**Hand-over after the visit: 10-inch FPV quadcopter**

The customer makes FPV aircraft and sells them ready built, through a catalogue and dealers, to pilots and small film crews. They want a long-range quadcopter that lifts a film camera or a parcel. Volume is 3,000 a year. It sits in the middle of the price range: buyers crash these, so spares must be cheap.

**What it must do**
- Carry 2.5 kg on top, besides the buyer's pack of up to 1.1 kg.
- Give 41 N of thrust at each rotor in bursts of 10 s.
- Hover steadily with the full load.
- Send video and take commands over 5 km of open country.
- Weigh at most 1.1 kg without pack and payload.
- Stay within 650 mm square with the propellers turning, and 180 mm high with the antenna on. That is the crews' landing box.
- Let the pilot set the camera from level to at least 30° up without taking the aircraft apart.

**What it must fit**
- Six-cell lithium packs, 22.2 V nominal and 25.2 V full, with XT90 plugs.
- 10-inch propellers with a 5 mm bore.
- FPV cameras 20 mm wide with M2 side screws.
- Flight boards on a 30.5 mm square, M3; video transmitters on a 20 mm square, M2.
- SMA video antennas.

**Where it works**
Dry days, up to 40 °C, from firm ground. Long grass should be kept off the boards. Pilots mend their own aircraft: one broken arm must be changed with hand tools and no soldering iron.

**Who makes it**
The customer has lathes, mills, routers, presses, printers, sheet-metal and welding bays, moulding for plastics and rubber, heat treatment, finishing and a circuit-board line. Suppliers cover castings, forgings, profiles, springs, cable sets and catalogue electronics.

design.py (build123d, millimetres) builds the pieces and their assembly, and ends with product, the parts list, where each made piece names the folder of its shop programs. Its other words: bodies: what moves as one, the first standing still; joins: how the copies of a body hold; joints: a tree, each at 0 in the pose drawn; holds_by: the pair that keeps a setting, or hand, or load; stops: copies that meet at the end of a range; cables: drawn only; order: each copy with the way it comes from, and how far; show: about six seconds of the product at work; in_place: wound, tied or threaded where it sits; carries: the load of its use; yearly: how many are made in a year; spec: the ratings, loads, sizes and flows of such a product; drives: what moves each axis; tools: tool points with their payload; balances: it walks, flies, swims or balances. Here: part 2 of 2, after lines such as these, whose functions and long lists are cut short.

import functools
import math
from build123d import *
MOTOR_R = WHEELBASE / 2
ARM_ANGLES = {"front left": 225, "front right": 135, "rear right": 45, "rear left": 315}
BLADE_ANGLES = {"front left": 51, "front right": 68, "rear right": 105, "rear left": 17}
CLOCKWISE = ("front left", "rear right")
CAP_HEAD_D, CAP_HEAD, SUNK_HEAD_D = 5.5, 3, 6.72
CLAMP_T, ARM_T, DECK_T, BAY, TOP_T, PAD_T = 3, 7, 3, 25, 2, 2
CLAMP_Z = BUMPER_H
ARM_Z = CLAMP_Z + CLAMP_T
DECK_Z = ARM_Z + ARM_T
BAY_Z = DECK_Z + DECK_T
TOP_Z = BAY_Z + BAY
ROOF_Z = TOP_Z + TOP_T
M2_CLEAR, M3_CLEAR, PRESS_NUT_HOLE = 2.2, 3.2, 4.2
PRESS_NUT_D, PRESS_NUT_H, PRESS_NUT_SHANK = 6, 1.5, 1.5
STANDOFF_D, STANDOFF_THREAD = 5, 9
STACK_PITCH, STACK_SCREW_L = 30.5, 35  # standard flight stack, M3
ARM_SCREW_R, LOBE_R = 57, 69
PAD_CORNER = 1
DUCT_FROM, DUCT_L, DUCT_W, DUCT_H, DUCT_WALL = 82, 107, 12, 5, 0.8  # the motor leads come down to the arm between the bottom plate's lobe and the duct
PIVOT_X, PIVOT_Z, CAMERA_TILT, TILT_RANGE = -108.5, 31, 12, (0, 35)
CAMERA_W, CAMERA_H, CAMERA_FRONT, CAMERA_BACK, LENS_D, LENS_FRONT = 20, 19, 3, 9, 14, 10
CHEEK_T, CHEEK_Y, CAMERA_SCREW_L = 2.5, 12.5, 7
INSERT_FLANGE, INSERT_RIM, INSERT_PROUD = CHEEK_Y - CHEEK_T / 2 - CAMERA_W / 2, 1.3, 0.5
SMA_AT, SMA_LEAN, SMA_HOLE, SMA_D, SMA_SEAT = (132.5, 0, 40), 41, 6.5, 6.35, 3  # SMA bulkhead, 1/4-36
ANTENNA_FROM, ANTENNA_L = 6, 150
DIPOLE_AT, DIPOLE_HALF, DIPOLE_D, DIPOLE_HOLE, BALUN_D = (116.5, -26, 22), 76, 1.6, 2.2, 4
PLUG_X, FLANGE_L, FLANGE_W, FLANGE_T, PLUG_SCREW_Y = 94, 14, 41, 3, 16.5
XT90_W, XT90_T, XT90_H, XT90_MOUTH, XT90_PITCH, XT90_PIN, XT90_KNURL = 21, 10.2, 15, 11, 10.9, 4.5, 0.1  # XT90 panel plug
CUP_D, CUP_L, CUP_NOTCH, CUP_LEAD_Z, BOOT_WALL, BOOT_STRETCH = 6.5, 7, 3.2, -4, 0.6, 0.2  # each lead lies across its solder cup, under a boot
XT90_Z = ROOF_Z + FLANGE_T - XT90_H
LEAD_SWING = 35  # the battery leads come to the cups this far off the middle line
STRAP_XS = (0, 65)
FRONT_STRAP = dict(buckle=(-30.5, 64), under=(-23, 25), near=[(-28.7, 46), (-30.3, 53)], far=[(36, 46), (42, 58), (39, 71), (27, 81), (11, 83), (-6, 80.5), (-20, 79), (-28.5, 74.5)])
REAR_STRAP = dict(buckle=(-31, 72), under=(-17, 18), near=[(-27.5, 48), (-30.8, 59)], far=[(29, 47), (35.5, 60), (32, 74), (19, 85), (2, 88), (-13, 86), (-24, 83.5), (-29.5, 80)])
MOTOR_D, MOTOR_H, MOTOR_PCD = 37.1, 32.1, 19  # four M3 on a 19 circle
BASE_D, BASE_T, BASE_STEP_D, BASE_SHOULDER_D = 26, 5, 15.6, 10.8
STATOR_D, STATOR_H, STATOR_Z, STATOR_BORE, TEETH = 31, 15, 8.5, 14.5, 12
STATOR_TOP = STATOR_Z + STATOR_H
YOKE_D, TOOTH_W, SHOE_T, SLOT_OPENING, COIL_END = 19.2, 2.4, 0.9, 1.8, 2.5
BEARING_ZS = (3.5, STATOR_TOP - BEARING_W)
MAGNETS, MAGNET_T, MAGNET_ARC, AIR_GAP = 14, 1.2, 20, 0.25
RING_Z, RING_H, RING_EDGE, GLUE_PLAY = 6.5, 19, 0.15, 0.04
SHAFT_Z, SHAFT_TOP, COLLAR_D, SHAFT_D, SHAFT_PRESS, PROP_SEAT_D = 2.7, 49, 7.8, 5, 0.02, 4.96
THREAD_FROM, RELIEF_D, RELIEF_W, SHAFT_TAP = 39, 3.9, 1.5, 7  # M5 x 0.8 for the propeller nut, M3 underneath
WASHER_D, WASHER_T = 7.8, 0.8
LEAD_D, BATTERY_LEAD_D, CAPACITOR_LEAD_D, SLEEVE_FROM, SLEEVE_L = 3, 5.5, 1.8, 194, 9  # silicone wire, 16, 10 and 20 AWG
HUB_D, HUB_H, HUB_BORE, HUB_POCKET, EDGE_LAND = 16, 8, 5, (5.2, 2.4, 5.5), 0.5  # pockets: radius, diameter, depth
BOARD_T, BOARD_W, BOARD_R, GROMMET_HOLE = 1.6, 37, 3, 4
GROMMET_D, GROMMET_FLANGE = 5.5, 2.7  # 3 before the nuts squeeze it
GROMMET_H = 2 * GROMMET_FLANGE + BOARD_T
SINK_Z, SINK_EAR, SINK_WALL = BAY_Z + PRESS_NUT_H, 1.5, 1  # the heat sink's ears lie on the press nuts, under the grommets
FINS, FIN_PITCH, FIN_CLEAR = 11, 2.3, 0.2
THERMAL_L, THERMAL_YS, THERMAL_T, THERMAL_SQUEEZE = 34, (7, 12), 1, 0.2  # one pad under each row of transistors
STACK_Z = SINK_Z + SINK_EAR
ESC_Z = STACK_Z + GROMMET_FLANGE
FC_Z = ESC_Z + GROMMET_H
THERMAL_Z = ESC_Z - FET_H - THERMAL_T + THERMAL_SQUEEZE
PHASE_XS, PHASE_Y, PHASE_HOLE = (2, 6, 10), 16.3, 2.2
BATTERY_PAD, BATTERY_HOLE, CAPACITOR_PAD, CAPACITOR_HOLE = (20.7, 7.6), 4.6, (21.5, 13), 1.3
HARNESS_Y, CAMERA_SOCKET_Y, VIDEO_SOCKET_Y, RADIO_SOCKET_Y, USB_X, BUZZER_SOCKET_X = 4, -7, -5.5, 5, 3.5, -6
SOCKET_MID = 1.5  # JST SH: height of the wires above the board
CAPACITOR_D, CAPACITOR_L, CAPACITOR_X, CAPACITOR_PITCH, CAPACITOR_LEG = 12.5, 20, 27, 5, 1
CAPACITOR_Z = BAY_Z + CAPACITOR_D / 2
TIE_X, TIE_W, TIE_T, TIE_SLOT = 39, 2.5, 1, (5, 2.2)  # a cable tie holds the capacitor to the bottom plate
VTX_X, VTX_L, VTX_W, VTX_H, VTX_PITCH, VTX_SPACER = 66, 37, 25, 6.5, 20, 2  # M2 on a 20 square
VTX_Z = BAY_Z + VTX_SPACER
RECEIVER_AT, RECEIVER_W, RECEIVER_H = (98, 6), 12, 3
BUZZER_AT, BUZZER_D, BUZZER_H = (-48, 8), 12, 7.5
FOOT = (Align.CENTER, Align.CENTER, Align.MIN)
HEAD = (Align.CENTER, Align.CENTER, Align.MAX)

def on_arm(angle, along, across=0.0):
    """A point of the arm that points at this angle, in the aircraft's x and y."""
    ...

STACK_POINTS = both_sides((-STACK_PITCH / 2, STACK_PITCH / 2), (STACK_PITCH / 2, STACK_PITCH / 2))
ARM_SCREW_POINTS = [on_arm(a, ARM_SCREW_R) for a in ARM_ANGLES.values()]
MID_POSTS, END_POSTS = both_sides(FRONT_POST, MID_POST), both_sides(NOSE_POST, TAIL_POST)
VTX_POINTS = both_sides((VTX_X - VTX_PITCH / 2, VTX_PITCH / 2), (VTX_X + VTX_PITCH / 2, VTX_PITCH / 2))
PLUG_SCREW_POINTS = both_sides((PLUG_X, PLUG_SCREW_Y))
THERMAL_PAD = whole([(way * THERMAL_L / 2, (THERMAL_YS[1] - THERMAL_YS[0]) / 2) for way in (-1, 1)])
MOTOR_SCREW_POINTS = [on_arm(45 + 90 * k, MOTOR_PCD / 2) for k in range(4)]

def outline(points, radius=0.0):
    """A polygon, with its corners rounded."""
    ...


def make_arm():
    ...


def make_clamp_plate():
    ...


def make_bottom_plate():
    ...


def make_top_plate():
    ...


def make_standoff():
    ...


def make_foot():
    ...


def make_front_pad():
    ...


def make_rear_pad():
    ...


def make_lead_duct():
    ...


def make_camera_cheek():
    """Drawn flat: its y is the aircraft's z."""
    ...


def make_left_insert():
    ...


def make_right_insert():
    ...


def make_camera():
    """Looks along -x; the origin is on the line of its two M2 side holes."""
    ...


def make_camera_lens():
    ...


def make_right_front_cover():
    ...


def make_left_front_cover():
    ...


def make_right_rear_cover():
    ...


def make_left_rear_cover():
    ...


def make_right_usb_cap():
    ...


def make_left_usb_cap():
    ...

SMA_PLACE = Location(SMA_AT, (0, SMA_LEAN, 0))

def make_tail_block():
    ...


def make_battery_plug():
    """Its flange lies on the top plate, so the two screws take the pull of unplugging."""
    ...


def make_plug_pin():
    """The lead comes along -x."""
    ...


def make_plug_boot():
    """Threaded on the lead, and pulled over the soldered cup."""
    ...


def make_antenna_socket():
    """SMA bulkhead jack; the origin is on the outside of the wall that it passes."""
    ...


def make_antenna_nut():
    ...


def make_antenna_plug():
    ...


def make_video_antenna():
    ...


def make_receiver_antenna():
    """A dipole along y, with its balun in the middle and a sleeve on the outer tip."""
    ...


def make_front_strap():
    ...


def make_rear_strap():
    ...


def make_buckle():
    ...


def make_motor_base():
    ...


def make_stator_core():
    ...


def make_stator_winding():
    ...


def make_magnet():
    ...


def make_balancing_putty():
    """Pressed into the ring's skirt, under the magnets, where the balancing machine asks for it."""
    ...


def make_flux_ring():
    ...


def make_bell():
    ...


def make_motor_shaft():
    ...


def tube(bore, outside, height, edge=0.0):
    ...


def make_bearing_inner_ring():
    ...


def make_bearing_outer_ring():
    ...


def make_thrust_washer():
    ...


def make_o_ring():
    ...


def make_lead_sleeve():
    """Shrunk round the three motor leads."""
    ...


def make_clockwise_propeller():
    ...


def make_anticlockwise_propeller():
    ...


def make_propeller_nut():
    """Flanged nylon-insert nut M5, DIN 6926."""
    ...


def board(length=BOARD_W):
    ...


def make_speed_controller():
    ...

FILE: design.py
def make_heat_sink():
    """Lies under the speed controller, with its fins along the air that comes in at the nose; z = 0 is the underside of its ears."""
    top_edge, fin_edge = (Align.CENTER, Align.MAX), (FINS - 1) * FIN_PITCH / 2
    with BuildPart() as sink:
        with BuildSketch(Plane.YZ) as profile:
            with Locations((0, SINK_EAR)):
                Rectangle(BOARD_W, SINK_EAR, align=top_edge)
            with Locations((0, SINK_EAR - SINK_WALL)):
                Rectangle(2 * fin_edge, SINK_EAR, align=top_edge, mode=Mode.SUBTRACT)
            with Locations((0, SINK_EAR)):
                with GridLocations(FIN_PITCH, 0, FINS, 1):
                    Rectangle(SINK_WALL, STACK_Z - BAY_Z - FIN_CLEAR, align=top_edge)
            with Locations((0, THERMAL_Z - SINK_Z)):
                with GridLocations(sum(THERMAL_YS), 0, 2, 1):
                    Rectangle(THERMAL_YS[1] - THERMAL_YS[0], THERMAL_Z - STACK_Z, align=top_edge)
            fillet(profile.vertices(), 0.4)
        extrude(amount=BOARD_W / 2, both=True)
        with Locations(*STACK_POINTS):
            Hole(M3_CLEAR / 2)
    return sink.part


def make_thermal_pad():
    """Sticks to the heat sink; the transistors under the board press into it."""
    with BuildPart() as strip:
        with BuildSketch():
            add(outline(THERMAL_PAD, PAD_CORNER))
        extrude(amount=THERMAL_T)
    return strip.part


def make_flight_controller():
    return board()


def make_grommet():
    with BuildPart() as grommet:
        with BuildSketch(Plane.XZ):
            rim, waist = GROMMET_D / 2, GROMMET_HOLE / 2
            add(outline([(1.5, 0), (rim - 0.5, 0), (rim, 0.5), (rim, GROMMET_FLANGE), (waist, GROMMET_FLANGE), (waist, GROMMET_H - GROMMET_FLANGE), (rim, GROMMET_H - GROMMET_FLANGE), (rim, GROMMET_H - 0.5), (rim - 0.5, GROMMET_H), (1.5, GROMMET_H)]))
        revolve(axis=Axis.Z)
    return grommet.part


def make_capacitor():
    """Lies along x; its legs are cut short, and go on as two stranded leads, so that the board can move on its grommets."""
    with BuildPart() as can:
        with BuildSketch(Plane.YZ):
            Circle(CAPACITOR_D / 2)
        extrude(amount=CAPACITOR_L)
        fillet(can.edges().filter_by(GeomType.CIRCLE), 0.8)
        with BuildSketch(Plane.YZ):
            with GridLocations(CAPACITOR_PITCH, 0, 2, 1):
                Circle(0.45)
        extrude(amount=-CAPACITOR_LEG)
    return can.part


def make_cable_tie():
    """Drawn tight round the capacitor and the bottom plate; the origin is on the can's axis."""
    radius, floor = CAPACITOR_D / 2, DECK_Z - CAPACITOR_Z
    with BuildPart() as tie:
        with BuildSketch(Plane.YZ):
            for wall, mode in ((TIE_T, Mode.ADD), (0, Mode.SUBTRACT)):
                with BuildSketch(mode=mode):
                    Circle(radius + wall)
                    Rectangle(2 * (radius + wall), wall - floor, align=(Align.CENTER, Align.MAX))
        extrude(amount=TIE_W / 2, both=True)
        with Locations((0, 0, radius)):
            Box(4.5, 4.5, 3.5, align=FOOT)  # its lock
    return tie.part


def make_video_transmitter():
    with BuildPart() as unit:
        with BuildSketch():
            RectangleRounded(VTX_L, VTX_W, 2)
        extrude(amount=VTX_H)
        with Locations((0, 0, VTX_H)):
            with GridLocations(0, 3, 1, 5):
                Box(VTX_L - 4, 1.6, 1.5, align=HEAD, mode=Mode.SUBTRACT)  # cooling fins
        with GridLocations(VTX_PITCH, VTX_PITCH, 2, 2):
            Hole(1)  # M2
    return unit.part


def make_spacer():
    return tube(M2_CLEAR, 4, VTX_SPACER)


def make_receiver():
    with BuildPart() as unit:
        Box(RECEIVER_W, RECEIVER_W, RECEIVER_H, align=FOOT)
        fillet(unit.edges().filter_by(Axis.X), 0.8)  # in its shrink sleeve
    return unit.part


def make_buzzer():
    with BuildPart() as buzzer:
        Cylinder(BUZZER_D / 2, BUZZER_H, align=FOOT)
        with Locations((0, 0, BUZZER_H)):
            Hole(1, 2)
    return buzzer.part


# ---------------------------------------------------------------- standard parts
def screw(d, length, head_d, head_h, key, button=False):
    with BuildPart() as part:
        with BuildSketch(Plane.XZ):
            with BuildLine():
                Polyline((0, head_h), (0, -length), (0.38 * d, -length), (d / 2, 0.12 * d - length), (d / 2, 0), (head_d / 2, 0))
                if button:
                    Line((head_d / 2, 0), (head_d / 2, 0.25))
                    RadiusArc((head_d / 2, 0.25), (0.65 * key, head_h), -head_d / 2)
                    Line((0.65 * key, head_h), (0, head_h))
                else:
                    Polyline((head_d / 2, 0), (head_d / 2, 0.9 * head_h), (0.46 * head_d, head_h), (0, head_h))
            make_face()
        revolve(axis=Axis.Z)
        with BuildSketch(Plane.XY.offset(head_h)):
            RegularPolygon(key / 2, 6, major_radius=False)
        extrude(amount=-0.55 * head_h, mode=Mode.SUBTRACT)
    return part.part


def make_cap_screw(length):
    return screw(3, length, CAP_HEAD_D, CAP_HEAD, 2.5)


def make_button_screw(length):
    return screw(3, length, 5.7, 1.65, 2, button=True)


def make_small_screw(length):
    return screw(2, length, 3.8, 2, 1.5)


def make_countersunk_screw(length):
    with BuildPart() as part:
        with BuildSketch(Plane.XZ):
            add(outline([(0, 0), (0, -length), (1.2, -length), (1.5, 0.3 - length), (1.5, 1.5 - SUNK_HEAD_D / 2), (SUNK_HEAD_D / 2, 0)]))
        revolve(axis=Axis.Z)
        with BuildSketch():
            RegularPolygon(1, 6, major_radius=False)
        extrude(amount=-1.1, mode=Mode.SUBTRACT)
    return part.part


def make_press_nut():
    with BuildPart() as nut:
        Cylinder(PRESS_NUT_D / 2, PRESS_NUT_H, align=FOOT)
        Cylinder(PRESS_NUT_HOLE / 2 + 0.02, PRESS_NUT_SHANK, align=HEAD)
        Hole(3 / 2)
    return nut.part


def make_stack_nut():
    with BuildPart() as nut:
        with BuildSketch():
            RegularPolygon(5.5 / 2, 6, major_radius=False)
        extrude(amount=2.4)
        with Locations((0, 0, 2.4)):
            Cone(5.2 / 2, 4.4 / 2, 1.6, align=FOOT)  # the crimp over the nylon ring
        Hole(3 / 2)
    return nut.part


# ---------------------------------------------------------------- places
FLIP = Rot(180, 0, 0)
ARMS = [Rot(0, 0, angle) for angle in ARM_ANGLES.values()]
MOTORS = {name: Rot(0, 0, angle) * Pos(MOTOR_R, 0, DECK_Z) for name, angle in ARM_ANGLES.items()}
PROPS = {name: Pos(*on_arm(angle, MOTOR_R), DECK_Z + MOTOR_H) * Rot(0, 0, BLADE_ANGLES[name]) for name, angle in ARM_ANGLES.items()}
CAMERA_PLACE = Pos(PIVOT_X, 0, PIVOT_Z) * Rot(0, CAMERA_TILT, 0)
PINS = [Pos(PLUG_X, side * XT90_PITCH / 2, XT90_Z) * Rot(0, 0, -side * LEAD_SWING) for side in (-1, 1)]
CAMERA_SCREW_Y = CHEEK_Y + CHEEK_T / 2 + INSERT_PROUD

if __name__ == "__main__":
    arm, standoff, foot, duct, cheek, front_pad, rear_pad = make_arm(), make_standoff(), make_foot(), make_lead_duct(), make_camera_cheek(), make_front_pad(), make_rear_pad()
    base, core, winding, magnet, ring, bell, shaft = make_motor_base(), make_stator_core(), make_stator_winding(), make_magnet(), make_flux_ring(), make_bell(), make_motor_shaft()
    inner_ring, outer_ring, washer, o_ring, sleeve = make_bearing_inner_ring(), make_bearing_outer_ring(), make_thrust_washer(), make_o_ring(), make_lead_sleeve()
    cw, ccw, prop_nut = make_clockwise_propeller(), make_anticlockwise_propeller(), make_propeller_nut()
    arm_screw, post_screw, stack_screw = make_cap_screw(16), make_cap_screw(20), make_cap_screw(STACK_SCREW_L)
    shaft_screw, plate_screw, motor_screw, small_screw = make_button_screw(6), make_button_screw(8), make_button_screw(12), make_small_screw(8)
    camera_screw, plug_screw, putty, boot, thermal_pad = make_small_screw(CAMERA_SCREW_L), make_countersunk_screw(8), make_balancing_putty(), make_plug_boot(), make_thermal_pad()
    press_nut, stack_nut, grommet, spacer, pin, buckle = make_press_nut(), make_stack_nut(), make_grommet(), make_spacer(), make_plug_pin(), make_buckle()
    motors = list(MOTORS.values())
    assembly = Compound(children=[
        Pos(0, 0, DECK_Z) * make_bottom_plate(),  # Bottom plate-1
        Pos(0, 0, CLAMP_Z) * make_clamp_plate(),  # Clamp plate-1
        Pos(0, 0, TOP_Z) * make_top_plate(),  # Top plate-1
        *[turn * (Pos(0, 0, ARM_Z) if k % 2 == 0 else Pos(0, 0, DECK_Z) * FLIP) * arm for k, turn in enumerate(ARMS)],  # Arm
        *[Pos(x, y, BAY_Z) * standoff for x, y in MID_POSTS + END_POSTS],  # Standoff
        *[Pos(x, y, BAY_Z) * press_nut for x, y in ARM_SCREW_POINTS + STACK_POINTS],  # Press nut
        *[Pos(x, y, TOP_Z) * FLIP * press_nut for x, y in PLUG_SCREW_POINTS],  # Press nut
        *[Pos(x, y, CLAMP_Z) * FLIP * arm_screw for x, y in ARM_SCREW_POINTS],  # Arm screw
        *[Pos(x, y, CLAMP_Z) * foot for x, y in ARM_SCREW_POINTS],  # Foot
        *[Pos(x, y, CLAMP_Z) * FLIP * post_screw for x, y in MID_POSTS],  # Standoff screw
        *[Pos(x, y, CLAMP_Z) * FLIP * stack_screw for x, y in STACK_POINTS],  # Stack screw
        *[Pos(x, y, DECK_Z) * FLIP * plate_screw for x, y in END_POSTS],  # Plate screw
        *[Pos(x, y, ROOF_Z) * plate_screw for x, y in MID_POSTS + END_POSTS],  # Plate screw
        *[Pos(x, y, ROOF_Z + FLANGE_T) * plug_screw for x, y in PLUG_SCREW_POINTS],  # Plug screw
        *[turn * Pos(DUCT_FROM, 0, DECK_Z) * duct for turn in ARMS],  # Lead duct
        *[turn * Pos(SLEEVE_FROM, 0, DECK_Z) * sleeve for turn in ARMS],  # Lead sleeve
        *[m * base for m in motors],  # Motor base
        *[m * Pos(x, y, -ARM_T) * FLIP * motor_screw for m in motors for x, y in MOTOR_SCREW_POINTS],  # Motor screw
        *[m * Pos(0, 0, STATOR_Z) * core for m in motors],  # Motor stator
        *[m * Pos(0, 0, STATOR_Z) * winding for m in motors],  # Motor winding
        *[m * Pos(0, 0, z) * outer_ring for m in motors for z in BEARING_ZS],  # Bearing outer ring
        *[m * Pos(0, 0, z) * inner_ring for m in motors for z in BEARING_ZS],  # Bearing inner ring
        *[m * shaft for m in motors],  # Motor shaft
        *[m * bell for m in motors],  # Motor bell
        *[m * Pos(0, 0, RING_Z) * ring for m in motors],  # Rotor flux ring
        *[m * Rot(0, 0, (k + 0.5) * 360 / MAGNETS - MAGNET_ARC / 2) * Pos(0, 0, STATOR_Z) * magnet for m in motors for k in range(MAGNETS)],  # Rotor magnet
        *[m * putty for m in motors],  # Balancing putty
        *[m * Pos(0, 0, (SHAFT_Z + BEARING_ZS[0]) / 2) * o_ring for m in motors],  # Preload O-ring
        *[m * Pos(0, 0, SHAFT_Z - WASHER_T) * washer for m in motors],  # Thrust washer
        *[m * Pos(0, 0, SHAFT_Z - WASHER_T) * FLIP * shaft_screw for m in motors],  # Shaft screw
        *[place * cw for name, place in PROPS.items() if name in CLOCKWISE],  # Clockwise propeller
        *[place * ccw for name, place in PROPS.items() if name not in CLOCKWISE],  # Anticlockwise propeller
        *[place * Pos(0, 0, HUB_H) * prop_nut for place in PROPS.values()],  # Propeller nut
        *[Pos(0, side * CHEEK_Y + CHEEK_T / 2, 0) * Rot(90, 0, 0) * cheek for side in (-1, 1)],  # Camera cheek
        Pos(PIVOT_X, -CAMERA_W / 2, PIVOT_Z) * Rot(90, 0, 0) * make_left_insert(),  # Left camera insert-1
        Pos(PIVOT_X, CAMERA_W / 2, PIVOT_Z) * Rot(-90, 0, 0) * make_right_insert(),  # Right camera insert-1
        CAMERA_PLACE * make_camera(),  # Camera-1
        CAMERA_PLACE * make_camera_lens(),  # Camera lens-1
        *[Pos(PIVOT_X, side * CAMERA_SCREW_Y, PIVOT_Z) * Rot(-90 * side, 0, 0) * camera_screw for side in (-1, 1)],  # Camera screw
        make_left_front_cover(),  # Left front cover-1
        make_right_front_cover(),  # Right front cover-1
        make_left_rear_cover(),  # Left rear cover-1
        make_right_rear_cover(),  # Right rear cover-1
        make_left_usb_cap(),  # Left USB cap-1
        make_right_usb_cap(),  # Right USB cap-1
        make_tail_block(),  # Tail block-1
        *[place * front_pad for place in (Pos(0, 0, ROOF_Z + PAD_T) * FLIP, Pos(0, 0, ROOF_Z))],  # Front battery pad
        *[place * rear_pad for place in (Pos(0, 0, ROOF_Z + PAD_T) * FLIP, Pos(0, 0, ROOF_Z))],  # Rear battery pad
        Pos(STRAP_XS[0], 0, 0) * make_front_strap(),  # Front strap-1
        Pos(STRAP_XS[1], 0, 0) * make_rear_strap(),  # Rear strap-1
        *[Pos(x, *s["buckle"]) * buckle for x, s in zip(STRAP_XS, (FRONT_STRAP, REAR_STRAP))],  # Strap buckle
        Pos(PLUG_X, 0, XT90_Z) * make_battery_plug(),  # Battery plug-1
        *[place * pin for place in PINS],  # Plug pin
        *[place * boot for place in PINS],  # Plug boot
        Pos(0, 0, SINK_Z) * make_heat_sink(),  # Heat sink-1
        *[Pos(0, side * sum(THERMAL_YS) / 2, THERMAL_Z) * thermal_pad for side in (-1, 1)],  # Thermal pad
        *[Pos(x, y, STACK_Z + level * GROMMET_H) * grommet for level in (0, 1) for x, y in STACK_POINTS],  # Grommet
        *[Pos(x, y, STACK_Z + 2 * GROMMET_H) * stack_nut for x, y in STACK_POINTS],  # Stack nut
        Pos(0, 0, ESC_Z) * make_speed_controller(),  # Speed controller-1
        Pos(0, 0, FC_Z) * make_flight_controller(),  # Flight controller-1
        Pos(CAPACITOR_X, 0, CAPACITOR_Z) * make_capacitor(),  # Capacitor-1
        Pos(TIE_X, 0, CAPACITOR_Z) * make_cable_tie(),  # Cable tie-1
        Pos(VTX_X, 0, VTX_Z) * make_video_transmitter(),  # Video transmitter-1
        *[Pos(x, y, BAY_Z) * spacer for x, y in VTX_POINTS],  # Spacer
        *[Pos(x, y, DECK_Z) * FLIP * small_screw for x, y in VTX_POINTS],  # Transmitter screw
        Pos(*RECEIVER_AT, BAY_Z) * make_receiver(),  # Receiver-1
        Pos(*BUZZER_AT, BAY_Z) * make_buzzer(),  # Buzzer-1
        SMA_PLACE * make_antenna_socket(),  # Antenna socket-1
        SMA_PLACE * make_antenna_nut(),  # Antenna nut-1
        SMA_PLACE * Pos(0, 0, ANTENNA_FROM) * make_antenna_plug(),  # Antenna plug-1
        SMA_PLACE * Pos(0, 0, ANTENNA_FROM) * make_video_antenna(),  # Video antenna-1
        Pos(*DIPOLE_AT) * make_receiver_antenna(),  # Receiver antenna-1
    ])


# ---------------------------------------------------------------- product
UP, DOWN = [0, 0, 1], [0, 0, -1]
SMA_WAY = [math.sin(math.radians(SMA_LEAN)), 0, math.cos(math.radians(SMA_LEAN))]
CARBON = dict(material="phenolic laminate", finish="#232326 plastic")
BLACK_ALLOY = dict(material="aluminium 7075-T6", finish="black anodised")
COVER = dict(material="ASA", finish="#19191b plastic")
STATOR = "wound stator of a brushless motor 3115, 12 teeth, 900 KV, 25.2 V, 65 A"
BEARING = "ball bearing MR126ZZ, 6 x 12 x 4"
CAMERA = "FPV camera 1/3 inch CMOS, 1500 lines, 2.1 mm lens, 5 to 30 V, 0.6 W"
PLUG = "XT90 battery plug, male, panel type with flange, 90 A"
SOCKET = "SMA bulkhead jack on an MMCX coaxial lead"
ANTENNA = "5.8 GHz lollipop antenna 150 mm, SMA"
STRAP = "hook-and-loop battery strap 20 x 300 with steel buckle"  # two more, 20 x 700, come loose with each aircraft, to go round pack and payload


def copies(name, first, last=None):
    return [f"{name}-{k}" for k in range(first, (last or first) + 1)]


def thread(male, d, pitch, start, end):
    return {"male": male, "d": d, "pitch": pitch, "from": list(start), "to": list(end)}


def propeller_of(k):
    return f"{'Clockwise' if list(ARM_ANGLES)[k - 1] in CLOCKWISE else 'Anticlockwise'} propeller-{(k + 1) // 2}"


def magnets_of(k):
    return copies("Rotor magnet", MAGNETS * (k - 1) + 1, MAGNETS * k)


def rotor(k):
    singles = ("Motor shaft", "Motor bell", "Rotor flux ring", "Preload O-ring", "Thrust washer", "Shaft screw", "Propeller nut", "Balancing putty")
    return [*(f"{name}-{k}" for name in singles), propeller_of(k), *copies("Bearing inner ring", 2 * k - 1, 2 * k), *magnets_of(k)]


def motor_joins(k):
    return [[f"Motor stator-{k}", f"Motor base-{k}", "glue"], [f"Motor shaft-{k}", f"Motor bell-{k}", "press"], [f"Rotor flux ring-{k}", f"Motor bell-{k}", "glue"],
            *([name, f"Rotor flux ring-{k}", "glue"] for name in (*magnets_of(k), f"Balancing putty-{k}")),
            *([name, f"Motor base-{k}", "press"] for name in copies("Bearing outer ring", 2 * k - 1, 2 * k))]  # with retaining compound, as the warm seat grows by 0.008


def locked_threads():
    """Each screw with the metal thread that it is locked in."""
    pairs = (("Shaft screw", 1, 4, "Motor shaft", 1), ("Arm screw", 1, 4, "Press nut", 1), ("Stack screw", 1, 4, "Press nut", 5), ("Standoff screw", 1, 4, "Standoff", 1),
             ("Plate screw", 1, 4, "Standoff", 5), ("Plate screw", 5, 12, "Standoff", 1), ("Plug screw", 1, 2, "Press nut", 9), ("Antenna nut", 1, 1, "Antenna socket", 1))
    return [*((name, f"{other}-{start + k}") for screws, first, last, other, start in pairs for k, name in enumerate(copies(screws, first, last))),
            *((name, f"Motor base-{k // 4 + 1}") for k, name in enumerate(copies("Motor screw", 1, 16))), *((name, "Video transmitter-1") for name in copies("Transmitter screw", 1, 4))]


def put(names, way=None, travel=30):
    return {"put": [names] if isinstance(names, str) else names, **({"from": way, "travel": travel} if way else {})}


def motor_steps(k):
    return [
        {"group": f"bell {k}", "steps": [put(f"Rotor flux ring-{k}"), put(f"Motor bell-{k}", UP), put(magnets_of(k), DOWN), put(f"Motor shaft-{k}", DOWN, 50), put(f"Balancing putty-{k}", DOWN, 10)]},
        {"group": f"motor {k}", "steps": [put(f"Motor base-{k}"), put([f"Bearing outer ring-{2 * k - 1}", f"Bearing inner ring-{2 * k - 1}"], DOWN, 15), put([f"Bearing outer ring-{2 * k}", f"Bearing inner ring-{2 * k}"], UP, 15),
                                          put([f"Motor stator-{k}", f"Motor winding-{k}"], UP), put(f"@bell {k}", UP), put(f"Preload O-ring-{k}", DOWN, 10), put(f"Thrust washer-{k}", DOWN, 10), put(f"Shaft screw-{k}", DOWN, 15)]},
        put(f"@motor {k}", UP), put(copies("Motor screw", 4 * k - 3, 4 * k), DOWN, 20)]


def cable(d, finish, *points, first="frame"):
    """Each point with the way that the cable runs there."""
    return {"d": d, "finish": finish, "through": [[first if k == 0 else "frame", list(at), list(way)] for k, (at, way) in enumerate(points)]}


def loom(colours, *points, first="frame", apart=(0, -1, 0)):
    """28 AWG wires side by side, at the sockets' pitch."""
    names = colours.split()
    return [cable(0.8, f"{name} plastic", *(([a + (k - (len(names) - 1) / 2) * step for a, step in zip(at, apart)], way) for at, way in points), first=first) for k, name in enumerate(names)]


def motor_lead(angle, phase):
    """From its pad on the speed controller, out under the hood, over the arm screw and through the duct to the winding."""
    sx, sy = (math.copysign(1, c) for c in on_arm(angle, 1))
    across, duct_z = (1 - phase) * (LEAD_D + 0.05), DECK_Z + DUCT_H / 2
    along = lambda u, z, rise=0.0, v=across, drift=0.0: ((*on_arm(45, u, v), z), (*on_arm(45, 1, drift), rise))
    points = [((PHASE_XS[phase], PHASE_Y, ESC_Z + BOARD_T + LEAD_D / 2 + 0.2), (0.3 + 0.1 * phase, 1, -0.05)), along(38, 22.3, -0.05, 1.2 * across + 4, -0.4), along(ARM_SCREW_R, 23.5, -0.2), along(DUCT_FROM + 1.5, duct_z), along(DUCT_FROM + DUCT_L, duct_z),
              along(SLEEVE_FROM + SLEEVE_L - 1, duct_z), along(MOTOR_R - 11, DECK_Z + STATOR_Z - COIL_END - 1, 0.8)]
    return cable(LEAD_D, "black rubber", *(((sx * p[0], sy * p[1], p[2]), (sx * w[0], sy * w[1], w[2])) for p, w in points))


def battery_lead(side, crossing_z, finish):
    """The two leads cross over the transmitter in an S, 83 long over a span of 72: with this slack the top plate lifts 35 and swings aside."""
    start, cup, swing = ESC_Z + BOARD_T + BATTERY_LEAD_D / 2, XT90_Z + CUP_LEAD_Z, on_arm(LEAD_SWING, CUP_D / 2)
    rise, fall = (crossing_z - start) / 30, (cup - crossing_z) / 30
    return cable(BATTERY_LEAD_D, finish, ((BATTERY_PAD[0], side * BATTERY_PAD[1], start), (1, 0.8 * side, rise)), ((35, side * 12.6, (start + crossing_z) / 2), (1, 0, rise)), ((55, 0, crossing_z), (1, -1.9 * side, 0)),
                 ((75, -side * 12.6, (crossing_z + cup) / 2 + 0.7), (1, 0, fall)), ((PLUG_X - swing[0], -side * (XT90_PITCH / 2 + swing[1]), cup), (swing[0], side * swing[1], 2 * fall)))


def capacitor_lead(side, finish):
    under = ESC_Z - CAPACITOR_LEAD_D / 2
    return cable(CAPACITOR_LEAD_D, finish, ((CAPACITOR_X - CAPACITOR_LEG, side * CAPACITOR_PITCH / 2, CAPACITOR_Z), (-0.2, side, -0.5)), ((24.7, side * 7, under - 0.2), (-0.4, side, -0.12)),
                 ((CAPACITOR_PAD[0], side * CAPACITOR_PAD[1], under), (-0.8, side, 0.1)))


FC_WIRES_Z, EDGE, AFT, FORE = FC_Z + BOARD_T + SOCKET_MID, BOARD_W / 2, (1, 0, 0), (-1, 0, 0)
ESC_WIRES_Z = ESC_Z + BOARD_T + SOCKET_MID
SMA_TAIL = [a - (SMA_SEAT + 4) * w for a, w in zip(SMA_AT, SMA_WAY)]

product = {
    "name": "10-inch long-range FPV quadcopter",
    "yearly": 3000,
    "balances": True,
    "pieces": {
        "Bottom plate": {"folder": "bottom_plate", **CARBON},
        "Clamp plate": {"folder": "clamp_plate", **CARBON},
        "Top plate": {"folder": "top_plate", **CARBON},
        "Arm": {"folder": "arm", **CARBON},
        "Standoff": {"folder": "standoff", **BLACK_ALLOY, "threads": [thread(False, 3, 0.5, (0, 0, 0), (0, 0, STANDOFF_THREAD)), thread(False, 3, 0.5, (0, 0, BAY), (0, 0, BAY - STANDOFF_THREAD))]},
        "Camera cheek": {"folder": "camera_cheek", **BLACK_ALLOY},
        "Left camera insert": {"folder": "left_camera_insert", "material": "TPU", "finish": "#3cc4d6 plastic"},
        "Right camera insert": {"folder": "right_camera_insert", "material": "TPU", "finish": "#3cc4d6 plastic"},
        "Left front cover": {"folder": "left_front_cover", **COVER},
        "Right front cover": {"folder": "right_front_cover", **COVER},
        "Left rear cover": {"folder": "left_rear_cover", **COVER},
        "Right rear cover": {"folder": "right_rear_cover", **COVER},
        "Left USB cap": {"folder": "left_usb_cap", "material": "TPU", "finish": "#19191b plastic"},
        "Right USB cap": {"folder": "right_usb_cap", "material": "TPU", "finish": "#19191b plastic"},
        "Tail block": {"folder": "tail_block", "material": "TPU", "finish": "#19191b plastic"},
        "Foot": {"folder": "foot", "material": "TPU", "finish": "black rubber"},
        "Lead duct": {"folder": "lead_duct", "material": "PVC", "finish": "#1e1e20 plastic"},
        "Front battery pad": {"folder": "front_battery_pad", "material": "rubber EPDM", "finish": "black rubber"},
        "Rear battery pad": {"folder": "rear_battery_pad", "material": "rubber EPDM", "finish": "black rubber"},
        "Clockwise propeller": {"folder": "clockwise_propeller", "material": "PA6-GF30", "finish": "#222224 plastic"},
        "Anticlockwise propeller": {"folder": "anticlockwise_propeller", "material": "PA6-GF30", "finish": "#222224 plastic"},
        "Motor base": {"folder": "motor_base", **BLACK_ALLOY, "threads": [thread(False, 3, 0.5, (x, y, 0), (x, y, BASE_T)) for x, y in MOTOR_SCREW_POINTS]},
        "Motor bell": {"folder": "motor_bell", **BLACK_ALLOY},
        "Rotor flux ring": {"folder": "rotor_flux_ring", "material": "mild steel S235", "finish": "black paint"},
        "Motor shaft": {"folder": "motor_shaft", "material": "stainless steel 420", "finish": "stainless steel",
                        "threads": [thread(True, 5, 0.8, (0, 0, THREAD_FROM), (0, 0, SHAFT_TOP)), thread(False, 3, 0.5, (0, 0, SHAFT_Z), (0, 0, SHAFT_Z + SHAFT_TAP))]},
        "Speed controller": {"folder": "speed_controller", "material": "FR4", "finish": "black"},
        "Flight controller": {"folder": "flight_controller", "material": "FR4", "finish": "black"},
        "Heat sink": {"folder": "heat_sink", "material": "aluminium 6063-T6", "finish": "black anodised"},
        "Thermal pad": {"folder": "thermal_pad", "material": "silicone", "finish": "grey rubber"},  # tacky gap filler sheet, 6 W/mK
        "Motor stator": {"bought": STATOR, "material": "electrical steel", "finish": "#27543a paint", "grams": 35},
        "Motor winding": {"bought": STATOR, "material": "copper", "finish": "copper", "grams": 19},
        "Rotor magnet": {"bought": "arc magnet N52H, 15 x 5.7 x 1.2, for a 3115 motor rotor", "material": "neodymium", "finish": "nickel", "grams": 0.76},
        "Balancing putty": {"bought": "two-part epoxy balancing putty", "material": "epoxy", "finish": "blue plastic", "grams": 0.05},
        "Bearing outer ring": {"bought": BEARING, "material": "bearing steel", "finish": "steel", "grams": 1.1},
        "Bearing inner ring": {"bought": BEARING, "material": "bearing steel", "finish": "steel", "grams": 0.6},
        "Preload O-ring": {"bought": "ORING 6x1"},
        "Thrust washer": {"bought": "brass washer 3.2 x 7.8 x 0.8", "material": "brass", "finish": "brass"},
        "Propeller nut": {"bought": "flanged nylon-insert lock nut M5, DIN 6926", "material": "steel", "finish": "blackened steel", "threads": [thread(False, 5, 0.8, (0, 0, 0), (0, 0, 7))]},
        "Lead sleeve": {"bought": "heat-shrink sleeve 8 mm", "material": "rubber", "finish": "black rubber", "grams": 0.2},
        "Press nut": {"bought": "knurled broaching nut M3 for laminate, 4.2 hole", "material": "steel", "finish": "nickel", "threads": [thread(False, 3, 0.5, (0, 0, PRESS_NUT_H), (0, 0, -PRESS_NUT_SHANK))]},
        "Arm screw": {"bought": "ISO4762 M3x16"},
        "Standoff screw": {"bought": "ISO4762 M3x20"},
        "Stack screw": {"bought": "fully threaded socket cap screw M3 x 35, 12.9", "material": "steel", "finish": "blackened steel", "threads": [thread(True, 3, 0.5, (0, 0, 0), (0, 0, -STACK_SCREW_L))]},
        "Plate screw": {"bought": "ISO7380 M3x8", "finish": "nickel"},
        "Plug screw": {"bought": "ISO10642 M3x8", "finish": "nickel"},
        "Motor screw": {"bought": "ISO7380 M3x12"},
        "Shaft screw": {"bought": "ISO7380 M3x6"},
        "Camera screw": {"bought": "socket cap screw M2 x 7 with a nylon locking patch", "material": "steel", "finish": "nickel", "threads": [thread(True, 2, 0.4, (0, 0, 0), (0, 0, -CAMERA_SCREW_L))]},
        "Transmitter screw": {"bought": "ISO4762 M2x8"},
        "Stack nut": {"bought": "ISO10511 M3"},
        "Grommet": {"bought": "silicone damping grommet M3 for a 4 mm hole", "material": "silicone", "finish": "black rubber", "grams": 0.15},
        "Spacer": {"bought": "nylon spacer 2.2 x 4 x 2", "material": "PA6", "finish": "black plastic"},
        "Camera": {"bought": CAMERA, "material": "ABS", "finish": "black plastic", "grams": 6, "threads": [thread(False, 2, 0.4, (0, side * CAMERA_W / 2, 0), (0, side * (CAMERA_W / 2 - 4.5), 0)) for side in (-1, 1)]},

        "Camera lens": {"bought": CAMERA, "material": "glass", "finish": "clear", "grams": 0.1},
        "Video transmitter": {"bought": "5.8 GHz video transmitter 2.5 W, 7 to 28 V, MMCX", "material": "aluminium", "finish": "aluminium", "grams": 19,
                              "threads": [thread(False, 2, 0.4, (x - VTX_X, y, 0), (x - VTX_X, y, 5)) for x, y in VTX_POINTS]},
        "Receiver": {"bought": "915 MHz radio receiver module, 5 V, 0.5 W", "material": "FR4", "finish": "black plastic", "grams": 0.6},
        "Buzzer": {"bought": "buzzer 12 mm, 5 V, 0.15 W", "material": "ABS", "finish": "black plastic", "grams": 1.5},
        "Capacitor": {"bought": "low-ESR electrolytic capacitor 1000 uF 35 V, 12.5 x 20", "material": "aluminium", "finish": "black plastic", "grams": 4},
        "Battery plug": {"bought": PLUG, "material": "PA6", "finish": "#222224 plastic", "grams": 3},
        "Plug pin": {"bought": PLUG, "material": "brass", "finish": "gold", "grams": 2.6},
        "Plug boot": {"bought": "silicone right-angle insulating boot for a 10 AWG lead", "material": "silicone", "finish": "black rubber", "grams": 0.2},
        "Cable tie": {"bought": "nylon cable tie 2.5 x 100", "material": "PA6", "finish": "black plastic", "grams": 0.2},
        "Antenna socket": {"bought": SOCKET, "material": "brass", "finish": "gold", "grams": 3.5, "threads": [thread(True, SMA_D, 0.706, (0, 0, -1), (0, 0, ANTENNA_FROM + 4))]},
        "Antenna nut": {"bought": "SMA panel nut 1/4-36", "material": "brass", "finish": "gold", "grams": 0.4, "threads": [thread(False, SMA_D, 0.706, (0, 0, 0), (0, 0, 2))]},
        "Antenna plug": {"bought": ANTENNA, "material": "brass", "finish": "gold", "grams": 2.5, "threads": [thread(False, SMA_D, 0.706, (0, 0, 0), (0, 0, 4))]},
        "Video antenna": {"bought": ANTENNA, "material": "PC-ABS", "finish": "black plastic", "grams": 9},
        "Receiver antenna": {"bought": "915 MHz T antenna with coaxial lead", "material": "rubber", "finish": "black rubber", "grams": 2.5},
        "Front strap": {"bought": STRAP, "material": "fabric", "finish": "#1b1b1d fabric", "grams": 6},
        "Rear strap": {"bought": STRAP, "material": "fabric", "finish": "#1b1b1d fabric", "grams": 6},
        "Strap buckle": {"bought": STRAP, "material": "steel", "finish": "nickel", "grams": 1.5},
    },
    "bodies": {"frame": ["Bottom plate-1"], **{f"{name} rotor": rotor(k) for k, name in enumerate(ARM_ANGLES, 1)}, "camera": ["Camera-1", "Camera lens-1", "Camera screw-1", "Camera screw-2"]},
    "joins": [
        *([name, "Bottom plate-1", "press"] for name in copies("Press nut", 1, 8)),
        *([name, "Top plate-1", "press"] for name in copies("Press nut", 9, 10)),
        *([f"Foot-{k}", f"Arm screw-{k}", "press"] for k in range(1, 5)),
        *(join for k in range(1, 5) for join in motor_joins(k)),
        *([*pair, "glue"] for pair in locked_threads()),  # medium thread lock, which a key undoes
        *([f"Lead duct-{k}", f"Arm-{k}", "glue"] for k in range(1, 5)), ["Receiver-1", "Bottom plate-1", "glue"], ["Buzzer-1", "Bottom plate-1", "glue"],  # double-sided tape
        *([name, "Top plate-1", "glue"] for name in copies("Front battery pad", 1, 2) + copies("Rear battery pad", 1, 2)),  # self-adhesive backing
        ["Left camera insert-1", "Camera cheek-1", "press"], ["Right camera insert-1", "Camera cheek-2", "press"],
        ["Left USB cap-1", "Left rear cover-1", "press"], ["Right USB cap-1", "Right rear cover-1", "press"],
        ["Cable tie-1", "Capacitor-1", "tie"], ["Cable tie-1", "Bottom plate-1", "tie"], ["Receiver antenna-1", "Tail block-1", "snap"],
        *([name, "Battery plug-1", "press"] for name in copies("Plug pin", 1, 2)),  # set in the housing on their knurls by the plug's maker
        *([f"Plug boot-{k}", f"Plug pin-{k}", "press"] for k in (1, 2)), *([name, "Heat sink-1", "glue"] for name in copies("Thermal pad", 1, 2)),
        ["Camera lens-1", "Camera-1", "glue"],  # mounted in its barrel by the camera's maker
        ["Front strap-1", "Top plate-1", "tie"], ["Rear strap-1", "Top plate-1", "tie"],  # looped round the plate and closed by hook and loop
    ],
    "joints": [
        *({"name": f"{name} propeller", "type": "hinge", "on": "frame", "moves": f"{name} rotor", "at": [*on_arm(angle, MOTOR_R), DECK_Z + STATOR_TOP], "axis": DOWN if name in CLOCKWISE else UP} for name, angle in ARM_ANGLES.items()),
        {"name": "camera tilt", "type": "hinge", "on": "frame", "moves": "camera", "at": [PIVOT_X, 0, PIVOT_Z], "axis": [0, 1, 0], "range": [a - CAMERA_TILT for a in TILT_RANGE], "holds_by": ["Left camera insert-1", "Camera-1"]},  # both screws squeeze their inserts against it
    ],
    "stops": [{"joint": "camera tilt", "at": a - CAMERA_TILT, "between": ["Camera-1", "Left camera insert-1"]} for a in TILT_RANGE],
    # 0.0106 N m an ampere: one motor takes 42 A for minutes and 64.7 A for 10 s; all four together are held to the battery rail's limit, below.
    # The propeller gives 11 N at 8,400 rpm for 0.16 N m, a loaded hover, and 41 N at 15,700 rpm for 0.6 N m
    "drives": [{"joint": f"{name} propeller", "by": [f"Motor stator-{k}", f"Rotor flux ring-{k}"], "rated": 0.45, "peak": 0.69, "speed": 15700 * 6, "brake": False} for k, name in enumerate(ARM_ANGLES, 1)],
    "tools": [{"on": "Top plate-1", "at": [0, 0, ROOF_Z], "payload_kg": 2.5}],
    "carries": [{"on": ["Top plate-1"], "newtons": 36}],  # the payload and a 1.1 kg pack, which the buyer supplies
    # Rails
    #   battery, 22.2 V (25.2 V full), 90 A lasting and 260 A for 10 s: from the pack on the XT90 plug by two 10 AWG leads to the speed controller, with the capacitor and a surge diode across them
    #     the flight controller reads the current sensor and draws the throttle back to these limits. A loaded hover takes 40 A; 90 A gives 91 N, twice the loaded weight
    #     10 s at 260 A warm the plug's pins by 60 K, the leads by 50 K and the speed controller by 40 K; at 90 A it loses 20 W and stays 70 K over the air
    #   battery, 1 A at most, 0.5 A in use: harness from the speed controller to the flight controller, with the four motor commands and the current signal
    #   10 V and 3.3 V, 0.1 A, on the speed controller: gate drivers and their processors
    #   on the flight controller, 9 V, 2 A: video transmitter and camera; 5 V, 3 A: buzzer and the 4.5 V rail; each socket takes 1 A
    #   4.5 V, through a diode from 5 V or from USB: receiver, and 3.3 V for processor, gyro, barometer, log memory and display chip
    # Loads
    #   motors: speed controller channels 1 to 4, each 60 A lasting and 70 A for 10 s, three 16 AWG leads each; braked electrically, position from the back EMF
    #   camera: video input; transmitter: video output and UART; receiver: UART; buzzer: transistor output; each on its JST SH socket, and no two of these have the same number of ways
    #   stopping: the radio's arming switch or loss of signal stops all four motors; pulling the XT90 isolates them. There is no fuse, which would drop the aircraft; the display warns of a low pack
    "cables": [
        *(motor_lead(angle, phase) for angle in ARM_ANGLES.values() for phase in range(3)),
        battery_lead(-1, 30.5, "red rubber"), battery_lead(1, 36.5, "black rubber"), capacitor_lead(-1, "red rubber"), capacitor_lead(1, "black rubber"),
        *loom("red black yellow black white white white white", ((-EDGE, 0, ESC_WIRES_Z), FORE), ((-EDGE - 5, HARNESS_Y / 2, (ESC_WIRES_Z + FC_WIRES_Z) / 2), (0, 0.5, 1)), ((-EDGE, HARNESS_Y, FC_WIRES_Z), AFT)),
        *loom("red black yellow", ((PIVOT_X + CAMERA_BACK, 0, PIVOT_Z - 2), (1, 0, -0.2)), ((-75, -8, 22.5), AFT), ((-EDGE, CAMERA_SOCKET_Y, FC_WIRES_Z), AFT), first="camera"),
        *loom("red black yellow white black", ((EDGE, VIDEO_SOCKET_Y, FC_WIRES_Z), AFT), ((39, 0, 36), (1, 0.3, -0.1)), ((50, 3, VTX_Z + VTX_H + 0.3), (0.3, 0, -1))),
        *loom("white yellow black red", ((EDGE, RADIO_SOCKET_Y, FC_WIRES_Z), AFT), ((34, 5, 38.5), (1, 0.1, 0.3)), ((52, 12, 40), (1, 0.3, 0)), ((76, 14, 37), (1, 0.05, -0.3)), ((92, 15, 28), (1, -0.2, -1)),
              ((RECEIVER_AT[0], RECEIVER_AT[1] + 4, BAY_Z + RECEIVER_H + 0.3), (0.7, -0.7, -1))),
        *loom("black red", ((BUZZER_SOCKET_X, EDGE, FC_WIRES_Z), (0, 1, 0)), ((-12, 23, 35.5), (-1, 0, 0.3)), ((-28, 12, 36), (-1, -0.4, -0.2)), ((BUZZER_AT[0] + BUZZER_D / 2, BUZZER_AT[1], BAY_Z + 4), (-1, 0, -0.4)), apart=(0.7, 0, -0.7)),
        cable(1.8, "#8a5a3a plastic", ((VTX_X + VTX_L / 2, -7, VTX_Z + 2.5), AFT), ((101, -6, 23), (1, 0.2, 0.2)), ((117, -2, 27), (1, 0.2, 0.25)), (SMA_TAIL, SMA_WAY)),
        cable(1.1, "black plastic", ((RECEIVER_AT[0] + RECEIVER_W / 2, RECEIVER_AT[1] - 3, BAY_Z + RECEIVER_H / 2), AFT), ((DIPOLE_AT[0] - 1.3, DIPOLE_AT[1] + 14, DIPOLE_AT[2]), (0.2, -1, 0))),
    ],
    "order": [
        put("Clamp plate-1"), *(put(name, UP) for name in copies("Arm", 1, 4)),
        {"group": "deck", "steps": [put("Bottom plate-1"), put(copies("Press nut", 1, 8), UP, 10)]}, put("@deck", UP),
        put(copies("Arm screw", 1, 4), DOWN), put(copies("Stack screw", 1, 4), DOWN, 45), put(copies("Standoff screw", 1, 4), DOWN), put(copies("Standoff", 1, 8), UP), put(copies("Plate screw", 1, 4), DOWN, 15),
        put(copies("Lead duct", 1, 4), UP), put(copies("Lead sleeve", 1, 4), UP),
        *(step for k in range(1, 5) for step in motor_steps(k)),
        put("Capacitor-1", UP), {"put": ["Cable tie-1"], "in_place": "tied"}, put("Heat sink-1", UP), put(copies("Thermal pad", 1, 2), UP),
        {"group": "speed controller", "steps": [put("Speed controller-1"), put(copies("Grommet", 1, 4), UP, 10)]}, put("@speed controller", UP),
        {"group": "flight controller", "steps": [put("Flight controller-1"), put(copies("Grommet", 5, 8), UP, 10)]}, put("@flight controller", UP), put(copies("Stack nut", 1, 4), UP, 15),
        put(copies("Spacer", 1, 4), UP), put("Video transmitter-1", UP), put(copies("Transmitter screw", 1, 4), DOWN, 15), put(["Receiver-1", "Buzzer-1"], UP),
        {"group": "camera cage", "steps": [put(["Camera-1", "Camera lens-1"]), put("Left camera insert-1", [0, -1, 0], 10), put("Right camera insert-1", [0, 1, 0], 10), put("Camera cheek-1", [0, -1, 0], 10), put("Camera cheek-2", [0, 1, 0], 10),
                                           put("Camera screw-1", [0, -1, 0], 15), put("Camera screw-2", [0, 1, 0], 15)]}, put("@camera cage", UP, 40),
        {"group": "tail", "steps": [put("Tail block-1"), {"put": ["Antenna socket-1"], "path": [[-14 * w for w in SMA_WAY], [0, 0, -30]]}, put("Antenna nut-1", SMA_WAY, 15), put("Receiver antenna-1", [0, -1, 0], 75)]}, put("@tail", UP, 40),
        put(["Left rear cover-1", "Right rear cover-1"], UP, 40), put(["Left front cover-1", "Right front cover-1"], UP, 40),
        {"group": "roof", "steps": [put("Top plate-1"), put(copies("Press nut", 9, 10), DOWN, 10), put(copies("Front battery pad", 1, 2) + copies("Rear battery pad", 1, 2), UP, 10),
                                    put(["Front strap-1", "Strap buckle-1"], [-1, 0, 0], 125), put(["Rear strap-1", "Strap buckle-2"], [1, 0, 0], 65),
                                    put(["Battery plug-1", "Plug pin-1", "Plug pin-2"], UP), put(copies("Plug screw", 1, 2), UP, 15), put(copies("Plug boot", 1, 2), DOWN, 10)]},
        put("@roof", UP), put(copies("Plate screw", 5, 12), UP, 15),
        put(["Antenna plug-1", "Video antenna-1"], SMA_WAY, 15), put(copies("Foot", 1, 4), DOWN, 10),
        put("Left USB cap-1", [0, -1, 0], 10), put("Right USB cap-1", [0, 1, 0], 10),
        put([propeller_of(k) for k in range(1, 5)], UP), put(copies("Propeller nut", 1, 4), UP, 15),
    ],
    "show": [
        {"move": {"camera tilt": TILT_RANGE[1] - CAMERA_TILT}, "seconds": 1},
        {"move": {f"{name} propeller": 360 for name in ARM_ANGLES}, "seconds": 1.5},
        {"move": {f"{name} propeller": 2880 for name in ARM_ANGLES}, "seconds": 3, "steady": True},
        {"move": {"camera tilt": 0, **{f"{name} propeller": 3240 for name in ARM_ANGLES}}, "seconds": 1},
    ],
    "spec": {
        "grams": 930,  # without a battery; summed from the weights of its units, an estimate
        "volts": 25.2,
        "loads": [{"on": f"Motor base-{k}", "newtons": 41, "way": UP} for k in (1, 3)],  # full thrust; the other diagonal is its mirror image
    },
}
